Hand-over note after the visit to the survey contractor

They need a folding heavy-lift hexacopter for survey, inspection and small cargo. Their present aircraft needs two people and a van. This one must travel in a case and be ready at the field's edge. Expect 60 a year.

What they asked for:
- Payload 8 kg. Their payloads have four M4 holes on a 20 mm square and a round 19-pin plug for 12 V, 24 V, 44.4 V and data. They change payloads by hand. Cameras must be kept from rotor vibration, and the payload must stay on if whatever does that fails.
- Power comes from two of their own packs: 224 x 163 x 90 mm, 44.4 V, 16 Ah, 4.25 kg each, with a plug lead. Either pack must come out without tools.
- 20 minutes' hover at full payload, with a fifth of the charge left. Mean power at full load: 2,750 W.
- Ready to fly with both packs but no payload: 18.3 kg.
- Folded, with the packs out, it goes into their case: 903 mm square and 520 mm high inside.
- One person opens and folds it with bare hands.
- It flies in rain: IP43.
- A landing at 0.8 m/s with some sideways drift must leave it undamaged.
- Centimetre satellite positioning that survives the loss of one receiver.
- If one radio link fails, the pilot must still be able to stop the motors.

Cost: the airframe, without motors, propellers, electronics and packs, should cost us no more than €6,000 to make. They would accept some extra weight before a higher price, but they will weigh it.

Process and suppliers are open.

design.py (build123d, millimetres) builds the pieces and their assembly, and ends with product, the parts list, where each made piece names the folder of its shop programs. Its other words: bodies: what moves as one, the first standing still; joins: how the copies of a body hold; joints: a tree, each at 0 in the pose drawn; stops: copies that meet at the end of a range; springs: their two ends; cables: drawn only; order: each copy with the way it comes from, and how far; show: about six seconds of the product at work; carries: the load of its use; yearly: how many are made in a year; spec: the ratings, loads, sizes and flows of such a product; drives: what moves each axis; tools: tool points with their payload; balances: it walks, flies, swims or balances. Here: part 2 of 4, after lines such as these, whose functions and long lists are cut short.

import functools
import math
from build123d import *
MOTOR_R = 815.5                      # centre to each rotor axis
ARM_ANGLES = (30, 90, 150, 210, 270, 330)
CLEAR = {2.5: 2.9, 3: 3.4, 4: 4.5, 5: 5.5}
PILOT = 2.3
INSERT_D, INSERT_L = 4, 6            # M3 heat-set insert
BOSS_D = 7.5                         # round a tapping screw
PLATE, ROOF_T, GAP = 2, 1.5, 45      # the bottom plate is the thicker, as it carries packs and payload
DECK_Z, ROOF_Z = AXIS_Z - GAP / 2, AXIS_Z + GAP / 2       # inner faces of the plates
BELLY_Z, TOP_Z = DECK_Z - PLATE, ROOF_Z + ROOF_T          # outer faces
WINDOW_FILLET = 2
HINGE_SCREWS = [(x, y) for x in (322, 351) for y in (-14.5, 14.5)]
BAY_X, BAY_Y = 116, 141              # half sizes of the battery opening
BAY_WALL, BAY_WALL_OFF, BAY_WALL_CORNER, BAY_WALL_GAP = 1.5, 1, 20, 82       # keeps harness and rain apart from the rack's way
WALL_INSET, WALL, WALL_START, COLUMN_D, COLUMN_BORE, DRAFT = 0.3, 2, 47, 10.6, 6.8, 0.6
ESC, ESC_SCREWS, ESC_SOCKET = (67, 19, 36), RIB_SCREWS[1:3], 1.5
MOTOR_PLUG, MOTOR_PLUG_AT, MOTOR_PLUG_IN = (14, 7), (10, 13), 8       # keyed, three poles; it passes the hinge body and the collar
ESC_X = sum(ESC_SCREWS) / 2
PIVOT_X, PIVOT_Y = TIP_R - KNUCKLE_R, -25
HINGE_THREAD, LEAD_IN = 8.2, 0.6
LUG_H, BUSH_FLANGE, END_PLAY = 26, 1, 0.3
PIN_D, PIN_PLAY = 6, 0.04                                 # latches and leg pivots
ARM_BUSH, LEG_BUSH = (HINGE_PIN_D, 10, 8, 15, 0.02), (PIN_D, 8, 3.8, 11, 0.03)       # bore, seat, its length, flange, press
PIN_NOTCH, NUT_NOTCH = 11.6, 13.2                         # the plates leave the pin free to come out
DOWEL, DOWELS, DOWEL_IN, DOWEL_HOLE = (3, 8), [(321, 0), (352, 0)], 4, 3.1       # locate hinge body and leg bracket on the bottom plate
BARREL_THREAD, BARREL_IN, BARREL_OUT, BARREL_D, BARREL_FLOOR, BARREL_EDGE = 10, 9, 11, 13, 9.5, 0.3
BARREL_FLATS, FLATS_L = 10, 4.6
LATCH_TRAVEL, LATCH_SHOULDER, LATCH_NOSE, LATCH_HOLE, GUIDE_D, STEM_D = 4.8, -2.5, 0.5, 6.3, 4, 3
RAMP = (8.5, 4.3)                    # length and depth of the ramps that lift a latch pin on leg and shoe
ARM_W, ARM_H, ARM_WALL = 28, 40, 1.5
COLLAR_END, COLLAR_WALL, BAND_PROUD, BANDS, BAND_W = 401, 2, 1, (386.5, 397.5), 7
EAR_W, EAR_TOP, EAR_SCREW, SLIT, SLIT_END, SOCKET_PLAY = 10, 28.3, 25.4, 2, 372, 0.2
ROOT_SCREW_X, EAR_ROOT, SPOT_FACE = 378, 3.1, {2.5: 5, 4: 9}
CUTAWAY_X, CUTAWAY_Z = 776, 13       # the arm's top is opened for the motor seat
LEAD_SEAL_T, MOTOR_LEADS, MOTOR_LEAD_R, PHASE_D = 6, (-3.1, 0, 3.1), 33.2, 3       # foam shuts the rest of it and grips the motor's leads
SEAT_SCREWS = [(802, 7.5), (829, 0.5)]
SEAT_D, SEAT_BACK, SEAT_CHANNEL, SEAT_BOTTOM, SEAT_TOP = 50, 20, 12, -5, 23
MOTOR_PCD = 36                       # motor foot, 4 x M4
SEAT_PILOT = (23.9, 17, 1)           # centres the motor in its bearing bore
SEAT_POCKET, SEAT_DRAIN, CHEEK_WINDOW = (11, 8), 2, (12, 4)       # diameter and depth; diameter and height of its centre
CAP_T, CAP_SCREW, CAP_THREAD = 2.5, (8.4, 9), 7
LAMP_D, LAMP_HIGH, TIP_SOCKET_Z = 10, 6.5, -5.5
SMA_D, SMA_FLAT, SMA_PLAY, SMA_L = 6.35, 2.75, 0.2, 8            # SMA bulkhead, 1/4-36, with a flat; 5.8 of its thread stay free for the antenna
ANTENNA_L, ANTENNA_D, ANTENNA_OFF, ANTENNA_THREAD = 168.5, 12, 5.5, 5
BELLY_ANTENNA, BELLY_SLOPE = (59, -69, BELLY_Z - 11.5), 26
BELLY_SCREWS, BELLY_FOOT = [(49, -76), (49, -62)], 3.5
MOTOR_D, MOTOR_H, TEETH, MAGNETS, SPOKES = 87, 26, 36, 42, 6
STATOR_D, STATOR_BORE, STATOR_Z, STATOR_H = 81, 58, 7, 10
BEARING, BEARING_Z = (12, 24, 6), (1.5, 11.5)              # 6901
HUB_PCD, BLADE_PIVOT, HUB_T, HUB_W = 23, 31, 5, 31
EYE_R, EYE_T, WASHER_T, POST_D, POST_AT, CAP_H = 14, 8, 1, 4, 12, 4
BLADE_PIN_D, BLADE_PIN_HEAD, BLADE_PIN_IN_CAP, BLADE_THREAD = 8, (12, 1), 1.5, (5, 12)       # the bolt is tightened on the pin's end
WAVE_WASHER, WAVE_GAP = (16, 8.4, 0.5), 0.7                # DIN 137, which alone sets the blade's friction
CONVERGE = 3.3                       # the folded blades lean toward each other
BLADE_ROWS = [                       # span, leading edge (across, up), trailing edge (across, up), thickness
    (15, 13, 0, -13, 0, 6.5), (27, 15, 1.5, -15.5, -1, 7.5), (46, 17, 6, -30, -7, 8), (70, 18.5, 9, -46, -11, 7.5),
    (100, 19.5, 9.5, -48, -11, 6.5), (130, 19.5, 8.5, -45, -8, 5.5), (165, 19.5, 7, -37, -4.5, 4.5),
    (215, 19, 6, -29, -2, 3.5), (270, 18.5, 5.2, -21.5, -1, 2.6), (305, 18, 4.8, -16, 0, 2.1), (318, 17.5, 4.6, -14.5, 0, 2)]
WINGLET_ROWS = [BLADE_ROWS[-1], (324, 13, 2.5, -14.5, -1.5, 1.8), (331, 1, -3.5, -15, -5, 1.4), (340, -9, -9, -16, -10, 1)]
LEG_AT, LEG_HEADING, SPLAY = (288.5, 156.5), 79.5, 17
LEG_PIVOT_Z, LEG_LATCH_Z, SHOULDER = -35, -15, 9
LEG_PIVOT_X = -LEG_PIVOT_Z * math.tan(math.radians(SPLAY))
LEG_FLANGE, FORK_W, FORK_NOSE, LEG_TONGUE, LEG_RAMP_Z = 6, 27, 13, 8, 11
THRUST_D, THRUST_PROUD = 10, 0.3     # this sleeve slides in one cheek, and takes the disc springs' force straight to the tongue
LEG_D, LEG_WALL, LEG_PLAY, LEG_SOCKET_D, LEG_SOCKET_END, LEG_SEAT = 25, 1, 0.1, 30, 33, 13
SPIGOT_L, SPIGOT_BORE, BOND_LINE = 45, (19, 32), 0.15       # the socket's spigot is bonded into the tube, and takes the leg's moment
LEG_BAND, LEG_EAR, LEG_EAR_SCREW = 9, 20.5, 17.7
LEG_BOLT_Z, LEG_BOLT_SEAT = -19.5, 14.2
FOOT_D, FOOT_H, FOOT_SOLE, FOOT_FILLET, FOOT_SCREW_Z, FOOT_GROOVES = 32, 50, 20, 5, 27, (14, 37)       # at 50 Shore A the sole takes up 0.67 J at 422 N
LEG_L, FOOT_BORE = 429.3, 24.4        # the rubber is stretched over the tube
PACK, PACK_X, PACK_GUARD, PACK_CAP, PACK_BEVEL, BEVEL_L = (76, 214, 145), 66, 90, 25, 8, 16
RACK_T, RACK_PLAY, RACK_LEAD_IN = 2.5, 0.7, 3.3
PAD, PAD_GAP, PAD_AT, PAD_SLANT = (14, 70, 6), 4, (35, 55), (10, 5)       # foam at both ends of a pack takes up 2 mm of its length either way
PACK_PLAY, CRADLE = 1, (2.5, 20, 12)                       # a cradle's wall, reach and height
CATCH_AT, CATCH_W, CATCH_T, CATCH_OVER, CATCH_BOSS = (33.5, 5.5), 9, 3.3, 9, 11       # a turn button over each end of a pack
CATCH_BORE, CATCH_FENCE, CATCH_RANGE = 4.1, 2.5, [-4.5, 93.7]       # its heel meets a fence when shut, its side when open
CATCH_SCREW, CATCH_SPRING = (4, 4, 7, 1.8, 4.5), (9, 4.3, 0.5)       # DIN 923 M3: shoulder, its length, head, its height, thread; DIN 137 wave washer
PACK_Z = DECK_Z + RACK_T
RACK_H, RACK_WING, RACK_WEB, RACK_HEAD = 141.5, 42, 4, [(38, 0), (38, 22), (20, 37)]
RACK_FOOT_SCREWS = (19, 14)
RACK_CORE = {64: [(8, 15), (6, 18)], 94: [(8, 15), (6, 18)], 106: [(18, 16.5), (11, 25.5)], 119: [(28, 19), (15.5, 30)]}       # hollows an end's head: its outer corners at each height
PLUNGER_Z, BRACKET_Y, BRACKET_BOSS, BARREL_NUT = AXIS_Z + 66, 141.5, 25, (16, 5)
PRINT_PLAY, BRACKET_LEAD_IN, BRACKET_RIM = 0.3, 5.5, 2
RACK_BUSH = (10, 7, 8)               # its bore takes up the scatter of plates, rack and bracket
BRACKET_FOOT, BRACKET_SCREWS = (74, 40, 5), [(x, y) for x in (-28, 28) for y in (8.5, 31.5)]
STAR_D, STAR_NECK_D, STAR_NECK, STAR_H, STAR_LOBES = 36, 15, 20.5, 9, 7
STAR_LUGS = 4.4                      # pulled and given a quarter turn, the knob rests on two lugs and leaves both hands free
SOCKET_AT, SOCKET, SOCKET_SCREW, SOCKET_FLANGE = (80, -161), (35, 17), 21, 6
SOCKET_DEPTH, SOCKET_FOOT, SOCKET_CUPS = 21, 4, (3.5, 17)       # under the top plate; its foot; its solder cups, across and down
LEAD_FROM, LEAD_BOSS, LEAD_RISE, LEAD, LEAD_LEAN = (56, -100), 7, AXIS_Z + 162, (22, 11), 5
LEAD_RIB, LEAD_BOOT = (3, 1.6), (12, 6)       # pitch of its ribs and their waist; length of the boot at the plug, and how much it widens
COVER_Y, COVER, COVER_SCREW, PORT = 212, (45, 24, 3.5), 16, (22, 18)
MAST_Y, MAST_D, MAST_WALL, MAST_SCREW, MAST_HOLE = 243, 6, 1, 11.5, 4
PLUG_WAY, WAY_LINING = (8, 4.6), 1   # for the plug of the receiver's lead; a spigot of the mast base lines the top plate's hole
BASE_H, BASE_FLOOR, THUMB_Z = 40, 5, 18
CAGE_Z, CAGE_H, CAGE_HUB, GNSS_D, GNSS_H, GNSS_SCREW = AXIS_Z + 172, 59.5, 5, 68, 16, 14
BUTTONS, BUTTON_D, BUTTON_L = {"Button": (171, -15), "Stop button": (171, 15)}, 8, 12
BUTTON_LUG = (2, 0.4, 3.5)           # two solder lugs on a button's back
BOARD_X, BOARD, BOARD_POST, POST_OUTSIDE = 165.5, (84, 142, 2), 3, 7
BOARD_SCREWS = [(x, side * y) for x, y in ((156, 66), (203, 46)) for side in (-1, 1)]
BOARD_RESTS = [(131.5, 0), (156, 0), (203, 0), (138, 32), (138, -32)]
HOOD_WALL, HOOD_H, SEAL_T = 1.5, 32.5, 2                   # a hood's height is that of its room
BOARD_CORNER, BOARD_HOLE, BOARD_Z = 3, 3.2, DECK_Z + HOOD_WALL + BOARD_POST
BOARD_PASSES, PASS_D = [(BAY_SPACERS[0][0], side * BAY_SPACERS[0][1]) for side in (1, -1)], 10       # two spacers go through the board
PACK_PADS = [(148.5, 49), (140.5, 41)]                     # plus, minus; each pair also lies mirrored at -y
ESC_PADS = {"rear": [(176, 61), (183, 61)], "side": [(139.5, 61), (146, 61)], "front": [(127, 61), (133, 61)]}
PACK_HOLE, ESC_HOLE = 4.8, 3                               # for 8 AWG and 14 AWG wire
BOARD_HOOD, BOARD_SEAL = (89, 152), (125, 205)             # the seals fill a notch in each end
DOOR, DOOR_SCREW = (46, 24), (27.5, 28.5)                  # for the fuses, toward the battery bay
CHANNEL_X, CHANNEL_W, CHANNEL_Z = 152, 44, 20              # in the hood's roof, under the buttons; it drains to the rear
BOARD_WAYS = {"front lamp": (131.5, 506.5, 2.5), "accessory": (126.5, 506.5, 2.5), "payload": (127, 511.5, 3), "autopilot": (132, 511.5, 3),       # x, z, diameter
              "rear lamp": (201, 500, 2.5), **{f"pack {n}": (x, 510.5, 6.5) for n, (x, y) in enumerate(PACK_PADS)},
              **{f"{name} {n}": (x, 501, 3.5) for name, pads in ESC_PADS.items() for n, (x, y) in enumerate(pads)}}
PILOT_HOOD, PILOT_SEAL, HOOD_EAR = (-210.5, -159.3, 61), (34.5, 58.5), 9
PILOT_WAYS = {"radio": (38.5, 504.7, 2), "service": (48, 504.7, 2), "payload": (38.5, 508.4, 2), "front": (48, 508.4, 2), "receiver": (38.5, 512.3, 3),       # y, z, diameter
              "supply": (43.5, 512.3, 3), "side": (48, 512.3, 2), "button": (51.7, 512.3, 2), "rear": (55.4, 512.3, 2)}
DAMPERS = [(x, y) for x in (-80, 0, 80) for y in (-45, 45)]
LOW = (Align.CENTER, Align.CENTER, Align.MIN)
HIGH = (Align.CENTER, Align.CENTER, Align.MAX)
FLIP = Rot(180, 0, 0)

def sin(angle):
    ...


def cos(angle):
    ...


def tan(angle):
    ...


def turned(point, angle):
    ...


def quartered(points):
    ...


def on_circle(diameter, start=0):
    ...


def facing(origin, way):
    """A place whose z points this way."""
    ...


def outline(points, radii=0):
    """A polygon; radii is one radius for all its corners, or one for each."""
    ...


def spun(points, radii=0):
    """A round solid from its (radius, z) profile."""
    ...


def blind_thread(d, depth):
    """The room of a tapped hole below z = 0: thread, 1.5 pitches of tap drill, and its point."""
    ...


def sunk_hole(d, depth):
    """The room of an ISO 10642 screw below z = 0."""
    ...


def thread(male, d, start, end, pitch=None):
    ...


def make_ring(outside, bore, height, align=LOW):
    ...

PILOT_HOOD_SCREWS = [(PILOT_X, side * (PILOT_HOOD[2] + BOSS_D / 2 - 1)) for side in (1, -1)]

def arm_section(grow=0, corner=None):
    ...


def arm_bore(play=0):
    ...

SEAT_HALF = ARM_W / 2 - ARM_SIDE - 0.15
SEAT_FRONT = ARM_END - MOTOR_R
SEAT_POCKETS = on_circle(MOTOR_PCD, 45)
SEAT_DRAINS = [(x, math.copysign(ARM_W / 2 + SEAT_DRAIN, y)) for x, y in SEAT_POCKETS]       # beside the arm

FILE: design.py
def make_motor_seat():
    """The origin is where the rotor axis meets the arm's centre line."""
    with BuildPart() as seat:
        with Locations((0, 0, CUTAWAY_Z)):
            Cylinder(SEAT_D / 2, SEAT_TOP - CUTAWAY_Z, align=LOW)
        with Locations((0, 0, SEAT_TOP)):
            add(make_ring(*SEAT_PILOT))
        for side in (1, -1):                                   # cheeks inside the arm
            inner, outer = side * SEAT_CHANNEL / 2, side * SEAT_HALF
            extrude(Pos(0, 0, SEAT_BOTTOM) * outline([(-SEAT_BACK, inner), (SEAT_FRONT, inner), (SEAT_FRONT, outer), (-SEAT_BACK, outer)], [1, 0, 0, 1]), CUTAWAY_Z - SEAT_BOTTOM)
        for d, centres in ((SEAT_POCKET[0], SEAT_POCKETS), (SEAT_PILOT[1], [(0, 0)])):
            with Locations(*[(x, y, SEAT_TOP) for x, y in centres]):
                Cylinder(d / 2, SEAT_POCKET[1], align=HIGH, mode=Mode.SUBTRACT)
        with Locations(*SEAT_DRAINS):
            Hole(SEAT_DRAIN / 2)
        with Locations(facing((0, 0, CHEEK_WINDOW[1]), (0, 1, 0))):
            Hole(CHEEK_WINDOW[0] / 2)
        with Locations(*[Pos(x, y, CUTAWAY_Z) * FLIP for x, y in on_circle(MOTOR_PCD)]):
            add(sunk_hole(4, SEAT_TOP - CUTAWAY_Z), mode=Mode.SUBTRACT)
        with Locations(*[facing((x - MOTOR_R, 0, z), (0, 1, 0)) for x, z in SEAT_SCREWS]):
            Hole(3 / 2)
        with Locations(*[facing((SEAT_FRONT, side * CAP_SCREW[0], CAP_SCREW[1]), (1, 0, 0)) for side in (1, -1)]):
            add(blind_thread(2.5, CAP_THREAD), mode=Mode.SUBTRACT)
    return seat.part


def make_lead_seal():
    # Lies on the arm's opened top, with the origin on the rotor axis
    with BuildPart() as seal:
        with BuildSketch():
            with Locations((CUTAWAY_X - MOTOR_R, 0)):
                Rectangle(MOTOR_R - CUTAWAY_X - SEAT_BACK, ARM_W, align=(Align.MIN, Align.CENTER))
            Circle(SEAT_D / 2, mode=Mode.SUBTRACT)
            with Locations((-MOTOR_LEAD_R, 0)):
                SlotOverall(2 * MOTOR_LEADS[-1] + PHASE_D, PHASE_D, rotation=90, mode=Mode.SUBTRACT)
                Rectangle(MOTOR_LEAD_R, 0.5, align=(Align.MIN, Align.CENTER), mode=Mode.SUBTRACT)       # the slit that lets the leads in
        extrude(amount=LEAD_SEAL_T)
    return seal.part


def sma_outline(play=0):
    """Its flat lies toward +x."""
    with BuildSketch() as shape:
        Circle(SMA_D / 2 + play)
        with Locations((SMA_FLAT + play, 0)):
            Rectangle(SMA_D, SMA_D, align=(Align.MIN, Align.CENTER), mode=Mode.SUBTRACT)
    return shape.sketch


def make_tip_cap(lamp_z=None, socket=False):
    """Closes the arm's end; x = 0 lies on that end."""
    with BuildPart() as cap:
        with BuildSketch(Plane.YZ):
            add(arm_section())
            with Locations((0, CUTAWAY_Z - 0.2)):
                Rectangle(ARM_W, ARM_H, align=(Align.CENTER, Align.MIN), mode=Mode.SUBTRACT)
            with Locations(*[(side * CAP_SCREW[0], CAP_SCREW[1]) for side in (1, -1)]):
                Circle(CLEAR[2.5] / 2, mode=Mode.SUBTRACT)
            if lamp_z is not None:
                with Locations((0, lamp_z)):
                    Circle((LAMP_D + PRINT_PLAY) / 2, mode=Mode.SUBTRACT)
            if socket:
                add(Pos(0, TIP_SOCKET_Z) * Rot(0, 0, -90) * sma_outline(SMA_PLAY), mode=Mode.SUBTRACT)
        extrude(amount=CAP_T)
        with BuildSketch(Plane.YZ):                            # pilot in the tube
            add(arm_bore(0.3))
            with Locations((0, TIP_SOCKET_Z - 7.5)):
                Rectangle(ARM_W, ARM_H, align=(Align.CENTER, Align.MIN), mode=Mode.SUBTRACT)
        extrude(amount=-3)
    return cap.part


def make_front_cap():
    return make_tip_cap(LAMP_HIGH, socket=True)


def make_side_cap():
    return make_tip_cap(socket=True)


def make_rear_cap():
    return make_tip_cap(TIP_SOCKET_Z)


def make_lamp():
    r = LAMP_D / 2
    return spun([(0, -12), (r, -12), (r, 0), (r + 1, 0), (r + 1, 3.5), (0, 3.5)], [0, 0, 0, 0, 2.5, 0])


def make_antenna_socket():
    """z = 0 is the panel's outer face."""
    with BuildPart() as socket:
        add(spun([(0, -CAP_T - 8), (2, -CAP_T - 8), (2, -CAP_T - 2), (4.5, -CAP_T - 2), (4.5, -CAP_T), (0, -CAP_T)]))
        extrude(Pos(0, 0, -CAP_T) * sma_outline(), CAP_T + SMA_L)
    return socket.part


def make_antenna():
    """Screws onto its socket along z; the rod points to +x."""
    r = ANTENNA_D / 2
    with BuildPart() as antenna:
        Cylinder(r - 0.5, ANTENNA_OFF + r + 1, align=LOW)
        with Locations(facing((0, 0, ANTENNA_OFF), (1, 0, 0))):
            add(spun([(0, 0), (r - 1, 0), (r - 1, 9), (r, 11), (r, 65), (3.4, 125), (3, ANTENNA_L), (0, ANTENNA_L)], [0, 0, 0, 0, 200, 200, 2.5, 0]))
        Cylinder(SMA_D / 2, ANTENNA_THREAD, align=LOW, mode=Mode.SUBTRACT)
    return antenna.part


def make_antenna_bracket():
    # Under the bottom plate, with x = 0 on the face that the socket's nut bears on
    x, y, z = BELLY_ANTENNA
    with BuildPart() as bracket:
        with Locations((-8, 0, 0)):
            Box(16, 22, BELLY_FOOT, align=HIGH)
        with Locations((-CAP_T / 2, 0, 0)):
            Box(CAP_T, 22, BELLY_Z - z + 7, align=HIGH)
        fillet(bracket.edges().filter_by(Axis.X).group_by(Axis.Z)[0], 6)
        extrude(Plane((0, 0, z - BELLY_Z), x_dir=(0, 0, -1), z_dir=(1, 0, 0)) * sma_outline(SMA_PLAY), -CAP_T, mode=Mode.SUBTRACT)
        with Locations(*[(a - x, b - y) for a, b in BELLY_SCREWS]):
            Hole(CLEAR[3] / 2)
    return bracket.part


# ---------------------------------------------------------------- motor (bought)

def make_motor_base():
    seat, (low, high), carrier = BEARING[1] / 2, BEARING_Z, STATOR_BORE / 2
    top = high + BEARING[2]
    with BuildPart() as base:
        add(spun([(seat, 0), (SEAT_D / 2, 0), (SEAT_D / 2, 7), (carrier, 7), (carrier, top), (carrier - 1.5, top), (carrier - 1.5, 9), (seat + 2, 9),
                  (seat + 2, top), (seat, top), (seat, high), (seat - 1, high), (seat - 1, low + BEARING[2]), (seat, low + BEARING[2])]))
        with Locations(*on_circle(MOTOR_PCD)):
            Hole(4 / 2)
        with Locations(*on_circle(MOTOR_PCD + 2, 45)):
            Hole(4.5)
    return base.part


def make_stator():
    r = STATOR_D / 2
    with BuildPart() as stator:
        with BuildSketch(Plane.XY.offset(STATOR_Z)):
            Circle(r)
            Circle(r - 1.2, mode=Mode.SUBTRACT)
            with PolarLocations(r - 0.6, TEETH, 180 / TEETH):
                Rectangle(3, 1.6, mode=Mode.SUBTRACT)
            with PolarLocations(r - 5.2, TEETH):
                Rectangle(9, 2.4)
            Circle(STATOR_BORE / 2 + 2.5)
            Circle(STATOR_BORE / 2, mode=Mode.SUBTRACT)
        extrude(amount=STATOR_H)
    return stator.part


def make_windings():
    inner, outer, middle = STATOR_BORE / 2 + 3, STATOR_D / 2 - 1.6, STATOR_Z + STATOR_H / 2
    with BuildPart() as coil:
        with BuildSketch(Plane.YZ.offset(inner)):
            with Locations((0, middle)):
                RectangleRounded(4.8, STATOR_H + 4.4, 1.8)
                Rectangle(2.4, STATOR_H, mode=Mode.SUBTRACT)
        extrude(amount=outer - inner)
    with BuildPart() as windings:
        with Locations((0, 0, STATOR_Z - 3)):                  # the wires between the coils
            add(make_ring(2 * inner + 5, 2 * inner + 1, 1.5))
        with PolarLocations(0, TEETH):
            add(coil.part)
    return windings.part


def make_magnets():
    outer = MOTOR_D / 2 - 1.2
    with BuildPart() as magnets:
        with BuildSketch(Plane.XY.offset(STATOR_Z)):
            Circle(outer)
            Circle(STATOR_D / 2 + 0.4, mode=Mode.SUBTRACT)
            with PolarLocations(STATOR_D / 2 + 0.4, MAGNETS):
                Rectangle(2, 1, mode=Mode.SUBTRACT)
        extrude(amount=STATOR_H)
    return magnets.part


def make_bell():
    r, boss = MOTOR_D / 2, HUB_W / 2
    with BuildPart() as bell:
        add(spun([(r - 1.2, STATOR_Z), (r, STATOR_Z), (r, 21), (r - 1.5, 22.5), (r - 4, 22.5), (r - 4, 20), (r - 1.2, 20)]))
        add(spun([(BEARING[0] / 2, 19), (boss, 19), (boss + 2, 21), (boss + 2, 24), (boss, MOTOR_H), (BEARING[0] / 2, MOTOR_H)]))
        with PolarLocations(0, SPOKES):
            add(extrude(Plane.XZ * outline([(boss, 20.5), (r - 3, 20.5), (r - 3, 22.4), (boss, 24)]), 1.5, both=True, mode=Mode.PRIVATE))
        add(spun([(boss, 21), (31.5, 20.2), (31.5, 20.8), (boss, 21.6)]))       # dust cover inside the coils
        with Locations(*on_circle(HUB_PCD, 45)):
            Hole(3 / 2)
    return bell.part


def make_motor_shaft():
    r, (low, high) = BEARING[0] / 2, BEARING_Z
    top = high + BEARING[2]
    return spun([(3, 0.5), (r + 1.5, 0.5), (r + 1.5, low), (r, low), (r, top), (r + 1.5, top), (r + 1.5, 19), (r, 19), (r, MOTOR_H + 2), (3, MOTOR_H + 2)])


def make_motor_bearing():
    bore, outside, width = BEARING
    with BuildPart() as bearing:
        add(make_ring(outside, bore, width))
        with Locations((0, 0, -0.7), (0, 0, width - 0.3)):     # shields
            add(make_ring(outside - 3, bore + 3.6, 1), mode=Mode.SUBTRACT)
    return bearing.part


# ---------------------------------------------------------------- propeller (bought)

BLADE_Z = HUB_T + WASHER_T + EYE_T / 2
STACK = EYE_T + 2 * WASHER_T + WAVE_GAP
BLADE_PIN_TOP = HUB_T + STACK + BLADE_PIN_IN_CAP
EYE_BORE = BLADE_PIN_D + 0.1


def make_hub():
    """The blade bolts lie along y."""
    x, y = turned((POST_AT, -EYE_R - POST_D / 2), -CONVERGE)
    with BuildPart() as hub:
        with BuildSketch():
            SlotOverall(2 * (BLADE_PIVOT + HUB_W / 2), HUB_W, rotation=90)
            Circle(BEARING[0] / 2, mode=Mode.SUBTRACT)
            with Locations(*on_circle(HUB_PCD, 45)):
                Circle(CLEAR[3] / 2, mode=Mode.SUBTRACT)
            with Locations((0, BLADE_PIVOT), (0, -BLADE_PIVOT)):
                Circle(BLADE_PIN_D / 2, mode=Mode.SUBTRACT)
        extrude(amount=HUB_T)
        with Locations(*[(a, b, HUB_T) for a, b in quartered([(x, BLADE_PIVOT + y)])]):       # stops of the folded blades
            Cylinder(POST_D / 2, STACK - 0.3, align=LOW)
    return hub.part


def make_blade_pin():
    """Pressed into the hub from below and carried by the cap above, it takes the blade's pull, 1.75 kN at most, in double shear."""
    r, (head_d, head_h), (d, depth) = BLADE_PIN_D / 2, BLADE_PIN_HEAD, BLADE_THREAD
    return spun([(0, -head_h), (head_d / 2, -head_h), (head_d / 2, 0), (r, 0), (r, BLADE_PIN_TOP - 0.3), (r - 0.3, BLADE_PIN_TOP), (d / 2, BLADE_PIN_TOP),
                 (d / 2, BLADE_PIN_TOP - depth), (0, BLADE_PIN_TOP - depth)])


def make_hub_cap():
    half, tip = HUB_W / 2 - 1.5, BLADE_PIVOT + 11
    with BuildPart() as cap:
        extrude(outline([(half, -23), (half, 23), (5, tip), (-5, tip), (-half, 23), (-half, -23), (-5, -tip), (5, -tip)], [12, 12, 6, 6, 12, 12, 6, 6]), CAP_H)
        chamfer(cap.faces().sort_by(Axis.Z)[-1].edges(), 1)
        with BuildSketch():
            with Locations((6.7, 0), (-6.7, 0)):
                RectangleRounded(9, 42, 3.5)
        extrude(amount=CAP_H, mode=Mode.SUBTRACT)
        with Locations(Pos(0, BLADE_PIVOT) * FLIP, Pos(0, -BLADE_PIVOT) * FLIP):
            CounterBoreHole(CLEAR[5] / 2, BLADE_PIN_D / 2 + 0.02, BLADE_PIN_IN_CAP, CAP_H)
    return cap.part


def aerofoil(span, lead_y, lead_z, trail_y, trail_z, thickness):
    nose, tail = Vector(span, lead_y, lead_z), Vector(span, trail_y, trail_z)
    chord = tail - nose
    up = Vector(0, chord.Z, -chord.Y).normalized()
    camber = min(0.035 * chord.length, max(span - BLADE_ROWS[0][0], 0) / 20)
    shares = ((0.03, 0.42), (0.12, 0.8), (0.32, 1), (0.6, 0.8), (0.85, 0.42), (1, 0.1))       # of the chord, of the thickness
    top, bottom = ([nose + chord * s + up * (4 * camber * s * (1 - s) + side * t * thickness / 2) for s, t in shares] for side in (1, -1))
    return Wire([Edge.make_spline(top[::-1] + [nose] + bottom, parameters=list(range(13))), Edge.make_line(bottom[-1], top[-1])])


@functools.cache
def make_ccw_blade():
    """Points along x from its bolt, leading edge toward +y."""
    with BuildPart() as blade:
        with BuildSketch():
            Circle(EYE_R)
            Rectangle(BLADE_ROWS[0][0] + 3, 2 * EYE_R, align=(Align.MIN, Align.CENTER))
            Circle(EYE_BORE / 2, mode=Mode.SUBTRACT)
        extrude(amount=EYE_T / 2, both=True)
        for rows in (BLADE_ROWS, WINGLET_ROWS):
            add(Solid.make_loft([aerofoil(*row) for row in rows]))
    return blade.part


def make_cw_blade():
    return mirror(make_ccw_blade(), Plane.XZ)

# ---------------------------------------------------------------- legs

def under_hinge(hand, points):
    """Points of the star point above it, seen from the leg bracket."""
    corners = [turned((x, hand * y), ARM_ANGLES[0]) for x, y in points]
    return [(x, hand * y) for x, y in (turned((a - LEG_AT[0], b - LEG_AT[1]), -LEG_HEADING) for a, b in corners)]


def leg_screws(hand):
    return under_hinge(hand, HINGE_SCREWS)


FORK_Y = LEG_TONGUE / 2 + BUSH_FLANGE                          # the cheek with the latch lies on its bush; the end play is at the other
THRUST_L, DOWEL_DEPTH = FORK_W / 2 - FORK_Y + THRUST_PROUD, 3


def make_leg_bracket(hand):
    """The origin is where the leg's axis meets the bottom plate."""
    screws = leg_screws(hand)
    middle = [sum(v) / 4 for v in zip(*screws)]
    inner, outer = LEG_PIVOT_X - SHOULDER, LEG_PIVOT_X + FORK_NOSE

    def on_stop(x):                                            # the face that the socket's shoulder stands on
        return x, LEG_PIVOT_Z - SHOULDER / cos(SPLAY) + (x - LEG_PIVOT_X) * tan(SPLAY)

    with BuildPart() as bracket:
        with BuildSketch():
            with Locations(tuple(middle)):
                RectangleRounded(41, 41, 6, rotation=hand * (ARM_ANGLES[0] - LEG_HEADING))
            with Locations(*under_hinge(hand, [(PIVOT_X, PIVOT_Y)])):       # room for the hinge pin's nut
                Circle(NUT_NOTCH / 2, mode=Mode.SUBTRACT)
        extrude(amount=-LEG_FLANGE)
        extrude(Plane.XZ * outline([(inner, -1), on_stop(inner), on_stop(outer), (outer, -1)], [0, SHOULDER + 1, 1.5, 0]), FORK_W / 2, both=True)
        with Locations((LEG_PIVOT_X, END_PLAY / 2, -LEG_FLANGE)):
            Box(40, 2 * FORK_Y + END_PLAY, 40, align=HIGH, mode=Mode.SUBTRACT)
        with Locations(*under_hinge(hand, DOWELS)):
            CounterSinkHole(DOWEL_HOLE / 2, DOWEL_HOLE / 2 + 0.3, DOWEL_DEPTH, 90)
        with Locations(*screws):
            Hole(CLEAR[4] / 2)
        with Locations(facing((LEG_PIVOT_X, FORK_W / 2, LEG_PIVOT_Z), (0, 1, 0))):
            Hole(PIN_D / 2)
            CounterSinkHole(THRUST_D / 2, THRUST_D / 2 + 0.3, FORK_W / 2, 90)
        with Locations(facing((LEG_PIVOT_X, -FORK_W / 2, LEG_LATCH_Z), (0, -1, 0))):
            Hole(BARREL_THREAD / 2, FORK_W / 2)
    return bracket.part


def make_leg_bracket_a():
    return make_leg_bracket(1)


def make_leg_bracket_b():
    return make_leg_bracket(-1)


def make_thrust_sleeve():
    r, bore = (THRUST_D - PIN_PLAY) / 2, PIN_D / 2
    return spun([(bore, 0), (r - 0.3, 0), (r, 0.3), (r, THRUST_L), (bore + 0.3, THRUST_L), (bore, THRUST_L - 0.3)])


LEG_LATCH = turned((0, LEG_LATCH_Z - LEG_PIVOT_Z), -SPLAY)       # as the socket sees it
LEG_CLAMP = (LEG_EAR_SCREW, -EAR_W / 2, LEG_BAND / 2 - LEG_SOCKET_END)


SPIGOT_D, SPIGOT_END = LEG_D - 2 * (LEG_WALL + BOND_LINE), LEG_SEAT + SPIGOT_L


def make_leg_socket():
    """The origin is the pivot, and the leg runs down z."""
    r, (bore, depth) = SPIGOT_D / 2, SPIGOT_BORE
    with BuildPart() as socket:
        add(spun([(0, -SHOULDER), (LEG_SOCKET_D / 2, -SHOULDER), (LEG_SOCKET_D / 2, -LEG_SEAT), (r, -LEG_SEAT), (r, LEAD_IN - SPIGOT_END), (r - LEAD_IN, -SPIGOT_END),
                  (bore / 2, -SPIGOT_END), (bore / 2, depth - SPIGOT_END), (0, depth - SPIGOT_END + bore / 2 * tan(20))]))
        x, z = LEG_LATCH
        back, face = -7, -LEG_TONGUE / 2
        extrude(Plane.XZ * outline([(back, -SHOULDER), (x + 6.5, -SHOULDER), (x + 6.5, z + 6), (back, z + 6)], [0, 0, 6, 3]), LEG_TONGUE / 2, both=True)
        extrude(Pos(0, 0, LEG_RAMP_Z) * outline([(back, face), (back + RAMP[0], face), (back, face + RAMP[1])]), z, mode=Mode.SUBTRACT)       # lifts the latch pin
        for d, (a, b) in ((LEG_BUSH[1], (0, 0)), (LATCH_HOLE, LEG_LATCH)):
            with Locations(facing((a, face, b), (0, -1, 0))):
                CounterSinkHole(d / 2, d / 2 + 0.3, LEG_TONGUE, 90)
        with Locations(facing((0, 0, LEG_BOLT_Z), (0, 1, 0))):
            Hole(CLEAR[4] / 2)
    return socket.part


def make_leg_collar():
    """Binds the tube's end on the spigot; it lies as the socket does."""
    with BuildPart() as collar:
        with Locations((0, 0, -LEG_SEAT)):
            Cylinder(LEG_SOCKET_D / 2, LEG_SOCKET_END - LEG_SEAT, align=HIGH)
        with BuildSketch(Plane.XY.offset(-LEG_SOCKET_END)) as band:       # with a clamp ear on its outer side
            Circle(LEG_SOCKET_D / 2 + BAND_PROUD)
            with Locations((LEG_EAR / 2, 0)):
                RectangleRounded(LEG_EAR, EAR_W, 0.8)
            fillet(band.vertices().filter_by(lambda v: 0 < v.X < LEG_EAR_SCREW and abs(v.Y) > 1), EAR_ROOT)
        extrude(amount=LEG_BAND)
        Cylinder((LEG_D + LEG_PLAY) / 2, LEG_SOCKET_END, align=HIGH, mode=Mode.SUBTRACT)
        chamfer(collar.faces().sort_by(Axis.Z)[0].inner_wires()[0].edges(), 0.4)
        Box(LEG_EAR, SLIT, LEG_SOCKET_END, align=(Align.MIN, Align.CENTER, Align.MAX), mode=Mode.SUBTRACT)
        with Locations(facing(LEG_CLAMP, (0, -1, 0))):
            Hole(2.5 / 2, EAR_W + 1)
            Hole(CLEAR[2.5] / 2, EAR_W / 2)
            Cylinder(SPOT_FACE[2.5] / 2, LEG_D / 2, align=LOW, mode=Mode.SUBTRACT)
        with Locations(*[facing((0, side * LEG_BOLT_SEAT, LEG_BOLT_Z), (0, side, 0)) for side in (1, -1)]):
            Hole(CLEAR[4] / 2, LEG_BOLT_SEAT)
            Cylinder(SPOT_FACE[4] / 2, 2, align=LOW, mode=Mode.SUBTRACT)
    return collar.part


def make_leg_tube():
    with BuildPart() as tube:
        add(make_ring(LEG_D, LEG_D - 2 * LEG_WALL, LEG_L))
        with Locations(facing((0, 0, FOOT_SCREW_Z - FOOT_SOLE), (1, 0, 0))):
            Hole(PILOT / 2)
        with Locations(facing((0, 0, LEG_L + LEG_SEAT + LEG_BOLT_Z), (0, 1, 0))):
            Hole(CLEAR[4] / 2)
    return tube.part


def make_foot():
    r, bore = FOOT_D / 2, FOOT_BORE / 2
    grooves = [p for z in FOOT_GROOVES for p in ((r, z - 4), (r - 1.2, z - 2), (r - 1.2, z + 2), (r, z + 4))]
    with BuildPart() as foot:
        add(spun([(0, 0), (r, 0), *grooves, (r, FOOT_H), (bore + 0.8, FOOT_H), (bore, FOOT_H - 0.8), (bore, FOOT_SOLE), (0, FOOT_SOLE)],
                 [0, FOOT_FILLET] + [0] * 8 + [1.5, 0, 0, 0, 0]))
        with Locations(facing((0, 0, FOOT_SCREW_Z), (1, 0, 0))):
            Hole(CLEAR[3] / 2)
    return foot.part


# ---------------------------------------------------------------- battery rack

PACK_Y = PACK[1] / 2
RACK_Y = PACK_Y + PAD_GAP
RACK_DEPTH = BAY_Y - RACK_PLAY - RACK_Y
RACK_FOOT_BOLTS = quartered([(RACK_FOOT_SCREWS[0], RACK_Y + RACK_FOOT_SCREWS[1])])
CATCH_L = CATCH_AT[1] + PAD_GAP + CATCH_OVER
CATCH_SEATS = {1: PACK[2] + PACK_PLAY / 2, -1: PACK[2] + PACK_PLAY / 2 - PACK_BEVEL * (1 - CATCH_OVER / BEVEL_L)}       # a pack's lead end is bevelled


def make_rack_floor():
    """The same both ways round, and small enough to find the opening."""
    x, y = PACK_X + PACK_GUARD / 2 + PACK_PLAY, BAY_Y - RACK_PLAY - RACK_LEAD_IN
    half = [(30, -y), (45, -RACK_Y - 8), (x, -RACK_Y - 8), (x, RACK_Y + 8), (45, RACK_Y + 8), (30, y)]
    with BuildPart() as floor:
        with BuildSketch():
            add(outline(half + [(-a, -b) for a, b in half], 6))
            for at, length in ((0, 72), (78, 48), (-78, 48)):  # the belly antenna's screws lie in a window
                with Locations((PACK_X + 1, at), (-PACK_X - 1, at)):
                    RectangleRounded(70, length, 6, mode=Mode.SUBTRACT)
                with Locations((0, at)):
                    RectangleRounded(48, length, 6, mode=Mode.SUBTRACT)
            with Locations(*DAMPERS):                          # these sit over domed screw heads, which centre the rack
                Circle(4.1, mode=Mode.SUBTRACT)
        extrude(amount=RACK_T)
        with Locations(*[Pos(a, b) * FLIP for a, b in RACK_FOOT_BOLTS]):
            add(sunk_hole(3, RACK_T), mode=Mode.SUBTRACT)
    return floor.part


def make_rack_end():
    """Stands on the rack's floor with y = 0 toward the packs: the plain end of one lies at +x, the lead end of the other at -x."""
    depth, neck, brow, (wall, reach, low) = RACK_DEPTH, 106, 126, CRADLE
    head = [*RACK_HEAD, *[(-x, y) for x, y in RACK_HEAD[::-1]]]
    with BuildPart() as end:
        extrude(Plane.XZ * outline([(-RACK_WING, 0), (RACK_WING, 0), (RACK_WING, 95), (24, 112), (-24, 112), (-RACK_WING, 95)], [0, 0, 6, 0, 0, 6]), -RACK_WEB)
        with BuildSketch():
            with Locations((0, 11)):
                RectangleRounded(52, 22, 2)
        extrude(amount=INSERT_L + 3)
        with BuildSketch(Plane.YZ):                            # spine, whose heel leads the rack in between the brackets
            Polygon((0, 0), (depth - RACK_LEAD_IN, 0), (depth, 10), (depth, neck), (0, neck), align=None)
            with Locations((depth / 2, 27), (depth / 2, 58)):
                RectangleRounded(depth - 9, 25, 5, mode=Mode.SUBTRACT)
        extrude(amount=11, both=True)
        loft([Pos(0, 0, neck - 14) * outline([(11, 0), (11, 16), (8, depth - 1), (-8, depth - 1), (-11, 16), (-11, 0)]),
              Pos(0, 0, neck) * outline([(22, 0), (22, 18), (13, depth), (-13, depth), (-22, 18), (-22, 0)]),
              Pos(0, 0, brow) * outline(head), Pos(0, 0, RACK_H - 3) * outline(head),
              Pos(0, 0, RACK_H) * outline([(x * 0.94, y * 0.94) for x, y in head])], ruled=True)
        loft([Pos(0, 0, z) * outline([(half[0][0], RACK_WEB), *half, *[(-x, y) for x, y in half[::-1]], (-half[0][0], RACK_WEB)]) for z, half in RACK_CORE.items()],
             ruled=True, mode=Mode.SUBTRACT)                   # the powder runs out through the spine's upper window
        for side in (1, -1):                                   # finger pockets
            loft([Pos(0, 0, brow - 4) * outline([(side * x, y) for x, y in ((12, 8), (24, 8), (24, 16), (12, 23))], 2),
                  Pos(0, 0, RACK_H) * outline([(side * x, y) for x, y in ((10, 6), (31, 6), (31, 19), (10, 31))], 2)], mode=Mode.SUBTRACT)
        extrude(Plane.YZ * outline([(0, brow - 4), (30, RACK_H), (0, RACK_H)]), 7, both=True, mode=Mode.SUBTRACT)
        for side, width in ((1, PACK[0]), (-1, PACK_GUARD)):   # a cradle round the foot of each pack
            inner, outer = PACK_X - width / 2 - PACK_PLAY, PACK_X + width / 2 + PACK_PLAY
            extrude(outline([(side * x, y) for x, y in ((inner - 2 * wall, 8), (inner - 2 * wall, -reach), (inner, -reach), (inner, 0), (outer, 0), (outer, -reach),
                                                        (outer + wall, -reach), (outer + wall, 8))], [0] * 7 + [6]), low)
            extrude(Plane.XZ * outline([(side * (outer + 0.5), 0), (side * (outer + wall), 0), (side * (outer + wall), 6)]), reach, both=True, mode=Mode.SUBTRACT)
        for side, seat in CATCH_SEATS.items():                 # a boss for each catch, with a fence behind it
            x, y, fence = side * CATCH_AT[0], CATCH_AT[1], CATCH_W / 2 + PRINT_PLAY
            with Locations((x, y, brow)):
                Cylinder(CATCH_BOSS / 2, seat - brow, align=LOW)
            with Locations((x, y + fence + CATCH_FENCE / 2, brow)):
                Box(CATCH_W, CATCH_FENCE, seat + CATCH_T - brow, align=LOW)
            with Locations((x, y, seat)):
                Hole(INSERT_D / 2, INSERT_L + 1.5)
        with Locations(facing((0, depth, PLUNGER_Z - PACK_Z), (0, 1, 0))):
            Hole(RACK_BUSH[0] / 2, RACK_BUSH[2])
        with Locations(*[Pos(side * RACK_FOOT_SCREWS[0], RACK_FOOT_SCREWS[1]) * FLIP for side in (1, -1)]):
            Hole(INSERT_D / 2, INSERT_L + 1.5)
    return end.part


def make_pad():
    """Drawn unpressed, so that it stands into the pack; its upper end is cut at a slant, to let the pack slide down past it."""
    (width, length, thickness), (run, fall) = PAD, PAD_SLANT
    with BuildPart() as pad:
        extrude(Plane.YZ * outline([(-length / 2, 0), (length / 2, 0), (length / 2, thickness - fall), (length / 2 - run, thickness), (-length / 2, thickness)]), width / 2, both=True)
    return pad.part


def make_pack_catch():
    """A turn button, which points to -y from its pivot; turned over, it serves the other hand."""
    r = CATCH_W / 2
    with BuildPart() as catch:
        extrude(outline([(-r, -CATCH_L), (r, -CATCH_L), (r, r), (-r, r)], [r - 0.5, r - 0.5, 0.5, r]), CATCH_T / 2, both=True)
        Hole(CATCH_BORE / 2)
    return catch.part


def make_catch_screw():
    """z = 0 is the end of its shoulder, which is tightened on the insert."""
    shoulder, length, head, height, tail = CATCH_SCREW
    with BuildPart() as screw:
        add(spun([(0, -tail), (1.2, -tail), (1.5, 0.3 - tail), (1.5, 0), (shoulder / 2, 0), (shoulder / 2, length), (head / 2, length), (head / 2, length + height), (0, length + height)],
                 [0] * 7 + [0.5, 0]))
        with Locations((0, 0, length + height)):
            Box(head, 0.8, height / 2, align=HIGH, mode=Mode.SUBTRACT)
    return screw.part


def tapped(threads):
    """The rooms of a bought part's tapped holes."""
    ways = [(t, Vector(t["to"]) - Vector(t["from"])) for t in threads]
    return [Solid.make_cylinder(t["d"] / 2, way.length, Plane(t["from"], z_dir=way)) for t, way in ways]


PLUG, PLUG_IN, PLUG_KEY, POLE_D, POLE_X = (30, 13), 6, 3.5, 7, 6.5
LEAD_Z = PACK_Z + PACK[2] + LEAD_BOSS


def plug_outline(play=0):
    """Two corners are cut off, so that it fits one way round only."""
    x, y = PLUG[0] / 2 + play, PLUG[1] / 2 + play
    return outline([(-x, -y), (x - PLUG_KEY, -y), (x, PLUG_KEY - y), (x, y - PLUG_KEY), (x - PLUG_KEY, y), (-x, y)])


def pack_lead():
    """The ribbed sleeve and its plug; the origin is where it leaves the pack."""
    shift, reach = SOCKET_AT[0] - LEAD_FROM[0], SOCKET_AT[1] - LEAD_FROM[1]
    crown, plug_top = LEAD_RISE - LEAD_Z, TOP_Z + 14 - LEAD_Z
    r, ribs = -(reach + LEAD_LEAN) / 2, 32
    (width, thickness), (pitch, waist), (boot, flare) = LEAD, LEAD_RIB, LEAD_BOOT
    rib = [LEAD, (width - waist, thickness - waist)]
    stations = [((0, 0, 0), 0, LEAD)]
    stations += [((shift * 0.8 * k / ribs, r * (cos(180 * k / ribs) - 1), crown + r * sin(180 * k / ribs)), 180 * k / ribs, rib[k % 2]) for k in range(ribs + 1)]
    first, end, count = Vector(stations[-1][0]), Vector(shift, reach, plug_top + boot), 2 * round((crown - plug_top - boot) / pitch / 2)
    stations += [(first + (end - first) * k / count, 180, rib[k % 2]) for k in range(1, count + 1)]
    stations += [((shift, reach, plug_top), 180, (width + flare, thickness))]
    with BuildPart() as lead:
        loft([Pos(at) * Rot(angle, 0, 0) * outline([(x * size[0] / 2, y * size[1] / 2) for x, y in
              ((1, -0.4), (1, 0.4), (0.75, 1), (-0.75, 1), (-1, 0.4), (-1, -0.4), (-0.75, -1), (0.75, -1))]) for at, angle, size in stations], ruled=True)
        extrude(Pos(shift, reach, plug_top) * plug_outline(), -14 - PLUG_IN)
        with Locations(*[(shift + x, reach, plug_top - 14 - PLUG_IN) for x in (POLE_X, -POLE_X)]):
            Cylinder(POLE_D / 2 + 0.05, 10, align=LOW, mode=Mode.SUBTRACT)
    return lead.part


def make_pack():
    """Its lead end is at -y."""
    width, length, height = PACK
    cap = PACK_CAP / 2 - length / 2
    with BuildPart() as pack:
        Box(width, length, height, align=LOW)
        chamfer(pack.edges().filter_by(Axis.Y), 2)
        with Locations((0, cap, 0), (0, cap, height - 26)):    # corner guards
            Box(PACK_GUARD, PACK_CAP, 18, align=LOW)
        with Locations((0, cap, height - 8)):
            Box(width + 7, PACK_CAP, 4, align=LOW)
        with Locations((width / 2, cap + 1.5, 54)):            # the button of its charge gauge
            Box(3, 9, 12)
        with BuildSketch(Plane.XY.offset(height)):             # sunk top panel and the end caps' seams
            with Locations((0, 12)):
                RectangleRounded(width - 20, 160, 4)
            with Locations((0, PACK_CAP - length / 2 + 3), (0, length / 2 - 9)):
                Rectangle(width, 1)
        extrude(amount=-1.2, mode=Mode.SUBTRACT)
        with Locations(*[(side * width / 2, 12, height / 2) for side in (1, -1)]):
            Box(1.2, 150, height - 34, mode=Mode.SUBTRACT)
        with Locations(*[(0, length / 2, z) for z in (15, 35, 55, 75, 95, 115, 135)]):
            Box(width, 2, 1.5, mode=Mode.SUBTRACT)
        bevel = outline([(-PACK_Y, height - PACK_BEVEL), (BEVEL_L - PACK_Y, height), (-PACK_Y, height)])
        extrude(Plane.YZ * bevel, PACK_GUARD / 2, both=True, mode=Mode.SUBTRACT)
        with Locations((LEAD_FROM[0] - PACK_X, LEAD_FROM[1], height + LEAD_BOSS)):       # the lead's grommet
            Box(LEAD[0] + 6, length + 2 * LEAD_FROM[1], LEAD_BOSS + PACK_BEVEL, align=HIGH)
        with Locations((LEAD_FROM[0] - PACK_X, LEAD_FROM[1], height + LEAD_BOSS)):
            add(pack_lead())
        with BuildSketch(Plane.YZ.offset(2)):                  # carrying strap
            add(outline([(1 - PACK_Y, 14), (-PACK_Y - 10, 40), (-PACK_Y - 10, 105), (1 - PACK_Y, 131)], [0, 40, 40, 0]))
            add(outline([(-PACK_Y, 26), (-PACK_Y - 7, 43), (-PACK_Y - 7, 102), (-PACK_Y, 119)], [0, 30, 30, 0]), mode=Mode.SUBTRACT)
        extrude(amount=24)
    return pack.part


def socket_threads():
    return [thread(False, 3, (x, 0, 0), (x, 0, -SOCKET_FLANGE)) for x in (-SOCKET_SCREW, SOCKET_SCREW)]


def make_pack_socket():
    """z = 0 lies against the top plate's underside."""
    with BuildPart() as socket:
        with BuildSketch(Plane.XY.offset(-SOCKET_DEPTH)):
            RectangleRounded(*SOCKET, WINDOW_FILLET)
        extrude(amount=SOCKET_DEPTH + ROOF_T + 6)
        with Locations((0, 0, -SOCKET_DEPTH)):
            Box(*[size - 2 * (BAY_WALL + PRINT_PLAY) for size in SOCKET], SOCKET_FOOT, align=HIGH)
        chamfer(socket.faces().sort_by(Axis.Z)[0].edges() + socket.faces().sort_by(Axis.Z)[-1].edges(), 0.8)
        with BuildSketch():
            SlotOverall(2 * SOCKET_SCREW + 8, SOCKET[1] - 6)
        extrude(amount=-SOCKET_FLANGE)
        extrude(Pos(0, 0, ROOF_T - PLUG_IN) * plug_outline(0.1), 20, mode=Mode.SUBTRACT)
        with Locations(*[(x, 0, ROOF_T - PLUG_IN) for x in (POLE_X, -POLE_X)]):
            Cylinder(POLE_D / 2, 9, align=LOW)
        with Locations(*[facing((x, y, -SOCKET_CUPS[1]), (x, 0, 0)) for x, y in quartered([(SOCKET[0] / 2, SOCKET_CUPS[0])])]):
            Hole(3.3, ESC_SOCKET)                              # the board's leads are soldered into either end, on the bench
        add(tapped(socket_threads()), mode=Mode.SUBTRACT)
    return socket.part


def make_plunger_bracket():
    """Stands on the top plate with y = 0 toward the rack."""
    (width, depth, thickness), z = BRACKET_FOOT, PLUNGER_Z - TOP_Z
    top = z + 15.5
    with BuildPart() as bracket:
        with BuildSketch():
            with Locations((0, depth / 2)):
                RectangleRounded(width, depth, 9)
        extrude(amount=thickness)
        flank = [(25, 0), (25, thickness + 0.5), (17, thickness + 2), (12.5, top)]       # the tower flows into the foot
        extrude(Plane.XZ * outline(flank + [(-x, y) for x, y in flank[::-1]], [0, 0, 8, 12, 12, 8, 0, 0]), -BRACKET_BOSS)
        with Locations(facing((0, BRACKET_BOSS, z), (0, 1, 0))):       # a rim round the knob's neck
            Cone(12, 11, BRACKET_RIM, align=LOW)
        extrude(Plane.YZ * outline([(0, top - BRACKET_LEAD_IN), (BRACKET_LEAD_IN, top), (0, top)]), width / 2, both=True, mode=Mode.SUBTRACT)       # leads the rack in
        for x in (-12, 12):                                    # gussets with a hollow back
            extrude(Plane.YZ.offset(x) * outline([(BRACKET_BOSS - 1, 1), (depth - 1, 1), (depth - 1, thickness + 1), (BRACKET_BOSS + 3, thickness + 7), (BRACKET_BOSS - 1, z - 8)],
                                                 [0, 0, 0, 16, 0]), 2, both=True)
        with Locations(facing((0, BRACKET_BOSS + BRACKET_RIM, z), (0, 1, 0))):       # the bore guides the knob's neck, and spares the pin's stem
            CounterBoreHole(BARREL_THREAD / 2 + PRINT_PLAY, STAR_NECK_D / 2 + PRINT_PLAY, BRACKET_BOSS + BRACKET_RIM - BARREL_IN, BRACKET_BOSS + BRACKET_RIM)
        with BuildSketch(Plane.XZ):                            # pocket for the barrel's nut
            with Locations((0, z)):
                RegularPolygon(BARREL_NUT[0] / 2 + PRINT_PLAY, 6, major_radius=False)
        extrude(amount=-BARREL_NUT[1], mode=Mode.SUBTRACT)
        with Locations(*BRACKET_SCREWS):
            Hole(CLEAR[3] / 2)
    return bracket.part


def make_star_knob():
    with BuildPart() as knob:
        Cylinder(STAR_NECK_D / 2, STAR_NECK, align=LOW)
        with BuildSketch():                                    # two lugs astride the barrel's flats
            Circle(STAR_NECK_D / 2)
            Rectangle(STAR_NECK_D, BARREL_FLATS + 2 * PRINT_PLAY, mode=Mode.SUBTRACT)
        extrude(amount=-STAR_LUGS)
        with BuildSketch(Plane.XY.offset(STAR_NECK)) as lobes:
            Circle(STAR_D / 2)
            with PolarLocations(STAR_D / 2 + 2.5, STAR_LOBES):
                Circle(5.5, mode=Mode.SUBTRACT)
            fillet(lobes.vertices(), 2)
        extrude(amount=STAR_H)
        with Locations((0, 0, STAR_NECK + STAR_H)):
            add(spun([(STAR_D / 2 + 1, -4), (STAR_D / 2 + 1, 0), (STAR_D / 2 - 7, 0)]), mode=Mode.SUBTRACT)       # crown
            Hole(6, 1.5)
        with BuildSketch(Plane.XY.offset(STAR_NECK + STAR_H)):       # a pocket in each lobe leaves ribs between them
            with PolarLocations(STAR_D / 3, STAR_LOBES, 180 / STAR_LOBES):
                SlotOverall(8, 4.5)
        extrude(amount=-5, mode=Mode.SUBTRACT)
        with Locations(FLIP):
            Hole(INSERT_D / 2, INSERT_L + 1.5)
    return knob.part


# ---------------------------------------------------------------- masts and covers

def make_port_cover():
    width, depth, thickness = COVER
    with BuildPart() as cover:
        with BuildSketch():
            RectangleRounded(width, depth, 5)
        extrude(amount=thickness)
        chamfer(cover.faces().sort_by(Axis.Z)[-1].edges(), 1)
        with BuildSketch(Plane.XY.offset(thickness)):          # sunk field inside a rim
            RectangleRounded(width - 5, depth - 5, 2.5)
            with Locations((COVER_SCREW + 2, 0), (-COVER_SCREW - 2, 0)):
                SlotOverall(BOSS_D + 4, BOSS_D, mode=Mode.SUBTRACT)
        extrude(amount=-0.6, mode=Mode.SUBTRACT)
        with Locations((COVER_SCREW, 0), (-COVER_SCREW, 0)):
            Hole(CLEAR[3] / 2)
    return cover.part


THUMB_BOSS = 9


def make_mast_base():
    with BuildPart() as base:
        with BuildSketch():
            SlotOverall(2 * MAST_SCREW + 11, 15)
        extrude(amount=BASE_FLOOR + 5)
        Cylinder(6.5, BASE_H, align=LOW)
        extrude(Plane.XZ * outline([(0, 1), (MAST_SCREW + 4, 1), (MAST_SCREW + 4, BASE_FLOOR + 4), (4, BASE_H - 6), (0, BASE_H - 6)]), 2, both=True)
        with Locations(facing((0, 0, THUMB_Z), (-1, 0, 0))):
            Cylinder(4.5, THUMB_BOSS, align=LOW)
        with Locations((0, 0, BASE_H)):
            CounterSinkHole(MAST_D / 2 + 0.2, MAST_D / 2 + 0.8, BASE_H - BASE_FLOOR, 90)
        with BuildSketch():
            RectangleRounded(*[size + 2 * WAY_LINING for size in PLUG_WAY], WINDOW_FILLET)
        extrude(amount=-ROOF_T)
        with BuildSketch():
            RectangleRounded(*PLUG_WAY, WINDOW_FILLET - WAY_LINING)
        extrude(amount=BASE_H, both=True, mode=Mode.SUBTRACT)
        with Locations(facing((-THUMB_BOSS, 0, THUMB_Z), (-1, 0, 0))):
            CounterBoreHole(CLEAR[3] / 2, INSERT_D / 2, 4, THUMB_BOSS)
        with Locations(Pos(MAST_SCREW, 0) * FLIP, Pos(-MAST_SCREW, 0) * FLIP):
            Hole(PILOT / 2, BASE_FLOOR + 3.8)
    return base.part


def make_thumb_screw():
    with BuildPart() as screw:
        add(spun([(0, -8), (1.5, -8), (1.5, 0), (7.5, 0), (7.5, 6), (0, 6)], [0, 0, 0, 0, 1.5, 0]))
        with PolarLocations(8, 6):
            Cylinder(2.5, 6, align=LOW, mode=Mode.SUBTRACT)
    return screw.part


MAST_L = CAGE_Z + CAGE_HUB - TOP_Z - BASE_FLOOR


def make_mast():
    return make_ring(MAST_D, MAST_D - 2 * MAST_WALL, MAST_L)


def make_cage():
    """Carries the receiver, with room for its plug; z = 0 is under its lower disc."""
    with BuildPart() as cage:
        add(spun([(0, -5), (5, -5), (5.5, 0), (14, 0), (14, 7), (0, 7)], [0, 0, 0, 2, 1, 0]))
        with Locations((GNSS_SCREW, 0), (-GNSS_SCREW, 0)):     # lets a straight driver up to the head's screws
            Hole(2.2)
        with Locations((0, 11.6, 3), (0, -11.6, 3)):
            Box(8, 3.2, CAGE_H - 4, align=LOW)
        with Locations((0, 0, CAGE_H)):
            Cylinder(GNSS_SCREW + 5, 3, align=HIGH)
            Hole(5, 3)
            with Locations((GNSS_SCREW, 0), (-GNSS_SCREW, 0)):
                Hole(CLEAR[2.5] / 2, 3)
        with Locations(Pos(0, 0, -5) * FLIP):
            CounterBoreHole(MAST_HOLE / 2, MAST_D / 2 + 0.15, 5 + CAGE_HUB, 12)
    return cage.part


def gnss_threads():
    return [thread(False, 2.5, (x, 0, 0), (x, 0, 6)) for x in (GNSS_SCREW, -GNSS_SCREW)]


def make_gnss():
    r = GNSS_D / 2
    with BuildPart() as head:
        add(spun([(0, -28), (4, -28), (4, 0), (r - 3, 0), (r, 3), (r, GNSS_H - 4), (16.5, GNSS_H), (16.5, GNSS_H - 0.8), (15.7, GNSS_H - 0.8), (15.7, GNSS_H), (0, GNSS_H)],
                 [0, 0, 0, 0, 2, 2, 0, 0, 0, 0, 0]))
        with Locations((0, r, GNSS_H - 5), (0, -r, GNSS_H - 5)):       # lamp windows
            Box(9, 20, 6, align=LOW, mode=Mode.SUBTRACT)
        add(tapped(gnss_threads()), mode=Mode.SUBTRACT)
    return head.part


def make_button():
    r = BUTTON_D / 2
    with BuildPart() as button:
        add(spun([(0, -BUTTON_L), (r, -BUTTON_L), (r, 0), (5.5, 0), (5.5, 1), (4.8, 1.8), (3, 1.8), (3, 0.3), (0, 0.3)]))
        with Locations((0, 1.2, -BUTTON_L), (0, -1.2, -BUTTON_L)):
            Box(*BUTTON_LUG, align=HIGH)
    return button.part


# ---------------------------------------------------------------- electronics

def make_power_board():
    with BuildPart() as board:
        with BuildSketch():
            RectangleRounded(*BOARD[:2], BOARD_CORNER)
            with Locations(*[(x - BOARD_X, y) for x, y in BOARD_SCREWS]):
                Circle(BOARD_HOLE / 2, mode=Mode.SUBTRACT)
            with Locations(*[(x - BOARD_X, y) for x, y in BOARD_PASSES]):
                Circle(PASS_D / 2, mode=Mode.SUBTRACT)
            for d, pads in ((PACK_HOLE, PACK_PADS), (ESC_HOLE, sum(ESC_PADS.values(), []))):
                with Locations(*[(x - BOARD_X, side * y) for x, y in pads for side in (1, -1)]):
                    Circle(d / 2, mode=Mode.SUBTRACT)
        extrude(amount=BOARD[2])
    return board.part


def on_board(points):
    return [(x - BOARD_X, y) for x, y in points]


BOARD_ROOM = (BOARD_HOOD[0] - 2 * HOOD_WALL, BOARD_HOOD[1] - 2 * SEAL_T)
SHAFT_D = PASS_D - 1                                           # the hood's shafts round the two spacers


def make_board_tray():
    """Shuts the hood from below; the gap round it drains and vents, and is too narrow for a 1 mm wire."""
    with BuildPart() as tray:
        with BuildSketch():
            RectangleRounded(BOARD_ROOM[0] - 2 * PRINT_PLAY, BOARD_ROOM[1] - 2 * PRINT_PLAY, 1.5)
        extrude(amount=HOOD_WALL)
        with Locations(*on_board(BOARD_SCREWS)):
            Cylinder(POST_OUTSIDE / 2, HOOD_WALL + BOARD_POST, align=LOW)
            Hole(CLEAR[3] / 2)
        with Locations(*on_board(BOARD_RESTS)):
            Cylinder(1.5, HOOD_WALL + BOARD_POST, align=LOW)
        with Locations(*on_board(BOARD_PASSES)):
            Hole(SHAFT_D / 2 + PRINT_PLAY)
    return tray.part

def make_board_hood():
    """Its four columns press the board onto the tray."""
    (length, width), (first, last), pad = BOARD_HOOD, BOARD_SEAL, BOARD_Z + BOARD[2] - DECK_Z
    with BuildPart() as hood:
        with BuildSketch(Plane.XY.offset(PRINT_PLAY)):
            RectangleRounded(length, width, 2.5)
        extrude(amount=HOOD_H + HOOD_WALL - PRINT_PLAY)
        with BuildSketch():
            RectangleRounded(*BOARD_ROOM, 1)
            with Locations(((first + last) / 2 - BOARD_X, 0)):
                Rectangle(last - first, width)
        extrude(amount=HOOD_H, mode=Mode.SUBTRACT)
        reach, from_rear = BOARD_X + length / 2 - CHANNEL_X, (Align.MAX, Align.CENTER, Align.MAX)
        with Locations((length / 2, 0, HOOD_H + HOOD_WALL)):   # room for the buttons' lugs, leads and plugs
            Box(reach + HOOD_WALL, CHANNEL_W + 2 * HOOD_WALL, HOOD_H + 2 * HOOD_WALL - CHANNEL_Z, align=from_rear)
            Box(reach, CHANNEL_W, HOOD_H + HOOD_WALL - CHANNEL_Z, align=from_rear, mode=Mode.SUBTRACT)
        with Locations(*[(x, y, pad) for x, y in on_board(BOARD_SCREWS)]):
            Cylinder(POST_OUTSIDE / 2, HOOD_H - pad, align=LOW)
            Cylinder(PILOT / 2, 10, align=LOW, mode=Mode.SUBTRACT)
        with Locations(*[(x, y, PRINT_PLAY) for x, y in on_board(BOARD_PASSES)]):
            Cylinder(SHAFT_D / 2, HOOD_H, align=LOW)
            Hole(COLUMN_BORE / 2)
        with Locations((-length / 2, 0, HOOD_H - 2)):
            Box(2 * HOOD_WALL, *DOOR, align=HIGH, mode=Mode.SUBTRACT)
        with Locations(*[(-length / 2, side * DOOR_SCREW[0], HOOD_H) for side in (1, -1)]):
            Box(7, BOSS_D, 2 * (HOOD_H - DOOR_SCREW[1]), align=(Align.MIN, Align.CENTER, Align.MAX))
        with Locations(*[facing((-length / 2, side * DOOR_SCREW[0], DOOR_SCREW[1]), (-1, 0, 0)) for side in (1, -1)]):
            Hole(PILOT / 2, 5.8)
    return hood.part


def make_fuse_door():
    """x runs along the hood's wall, y up from the bottom plate."""
    with BuildPart() as door:
        with BuildSketch():
            with Locations((0, HOOD_H + HOOD_WALL)):
                RectangleRounded(2 * DOOR_SCREW[0] + 9, DOOR[1] + 7, 2, align=(Align.CENTER, Align.MAX))
            with Locations(*[(side * DOOR_SCREW[0], DOOR_SCREW[1]) for side in (1, -1)]):
                Circle(CLEAR[3] / 2, mode=Mode.SUBTRACT)
        extrude(amount=HOOD_WALL)
    return door.part


def make_autopilot_hood():
    """The cables leave by two notches in its rear wall."""
    (front, rear, half), (first, last) = PILOT_HOOD, PILOT_SEAL
    with BuildPart() as hood:
        with BuildSketch():
            with Locations(((front + rear) / 2, 0)):
                RectangleRounded(rear - front, 2 * half, 2.5)
        extrude(amount=HOOD_H + HOOD_WALL)
        with Locations(*PILOT_HOOD_SCREWS):
            Cylinder(BOSS_D / 2, HOOD_EAR, align=LOW)
            Hole(PILOT / 2, HOOD_EAR)
        with BuildSketch():
            with Locations(((front + HOOD_WALL + rear - SEAL_T) / 2, 0)):
                RectangleRounded(rear - SEAL_T - front - HOOD_WALL, 2 * (half - HOOD_WALL), 1)
            with Locations(*[(rear, side * (first + last) / 2) for side in (1, -1)]):
                Rectangle(2 * SEAL_T + 1, last - first)
        extrude(amount=HOOD_H, mode=Mode.SUBTRACT)
    return hood.part


def cable_seal(first, last, ways):
    """Closed-cell foam with a hole for each cable; x runs along the wall, y up from the bottom plate."""
    # A knife slit, which closes again, lets each cable into its hole; the slits are left out
    with BuildPart() as seal:
        with BuildSketch():
            with Locations((first, 0)):
                Rectangle(last - first, HOOD_H, align=Align.MIN)
            for x, z, d in ways.values():
                with Locations((x, z - DECK_Z)):
                    Circle(d / 2, mode=Mode.SUBTRACT)
        extrude(amount=SEAL_T)
    return seal.part


def make_board_seal():
    return cable_seal(*BOARD_SEAL, BOARD_WAYS)


def make_autopilot_seal():
    return cable_seal(*PILOT_SEAL, PILOT_WAYS)


def esc_threads():
    return [thread(False, 3, (x - ESC_X, 0, 0), (x - ESC_X, -6, 0)) for x in ESC_SCREWS]


def make_esc():
    """y = 0 lies against the rib."""
    length, depth, height = ESC
    with BuildPart() as esc:
        with BuildSketch(Plane.XZ):
            RectangleRounded(length, height, 3)
        extrude(amount=depth)
        with Locations(*[(0, -depth, 4 * k) for k in range(-3, 4)]):       # fins
            Box(length, 6, 2, mode=Mode.SUBTRACT)
        extrude(Plane.YZ.offset(-length / 2) * outline([(-15, -16), (-5, -16), (-2, -13), (-2, 13), (-5, 16), (-15, 16)]), ESC_SOCKET, mode=Mode.SUBTRACT)       # supply and signal
        with BuildSketch(Plane.YZ.offset(length / 2)) as socket:       # the motor's plug goes into the upper one
            with Locations(*[(-MOTOR_PLUG_AT[0], side * MOTOR_PLUG_AT[1]) for side in (1, -1)]):
                Rectangle(*MOTOR_PLUG)
            chamfer(socket.vertices().group_by(Axis.X)[-1], 2)
        extrude(amount=-MOTOR_PLUG_IN, mode=Mode.SUBTRACT)
        add(tapped(esc_threads()), mode=Mode.SUBTRACT)
    return esc.part
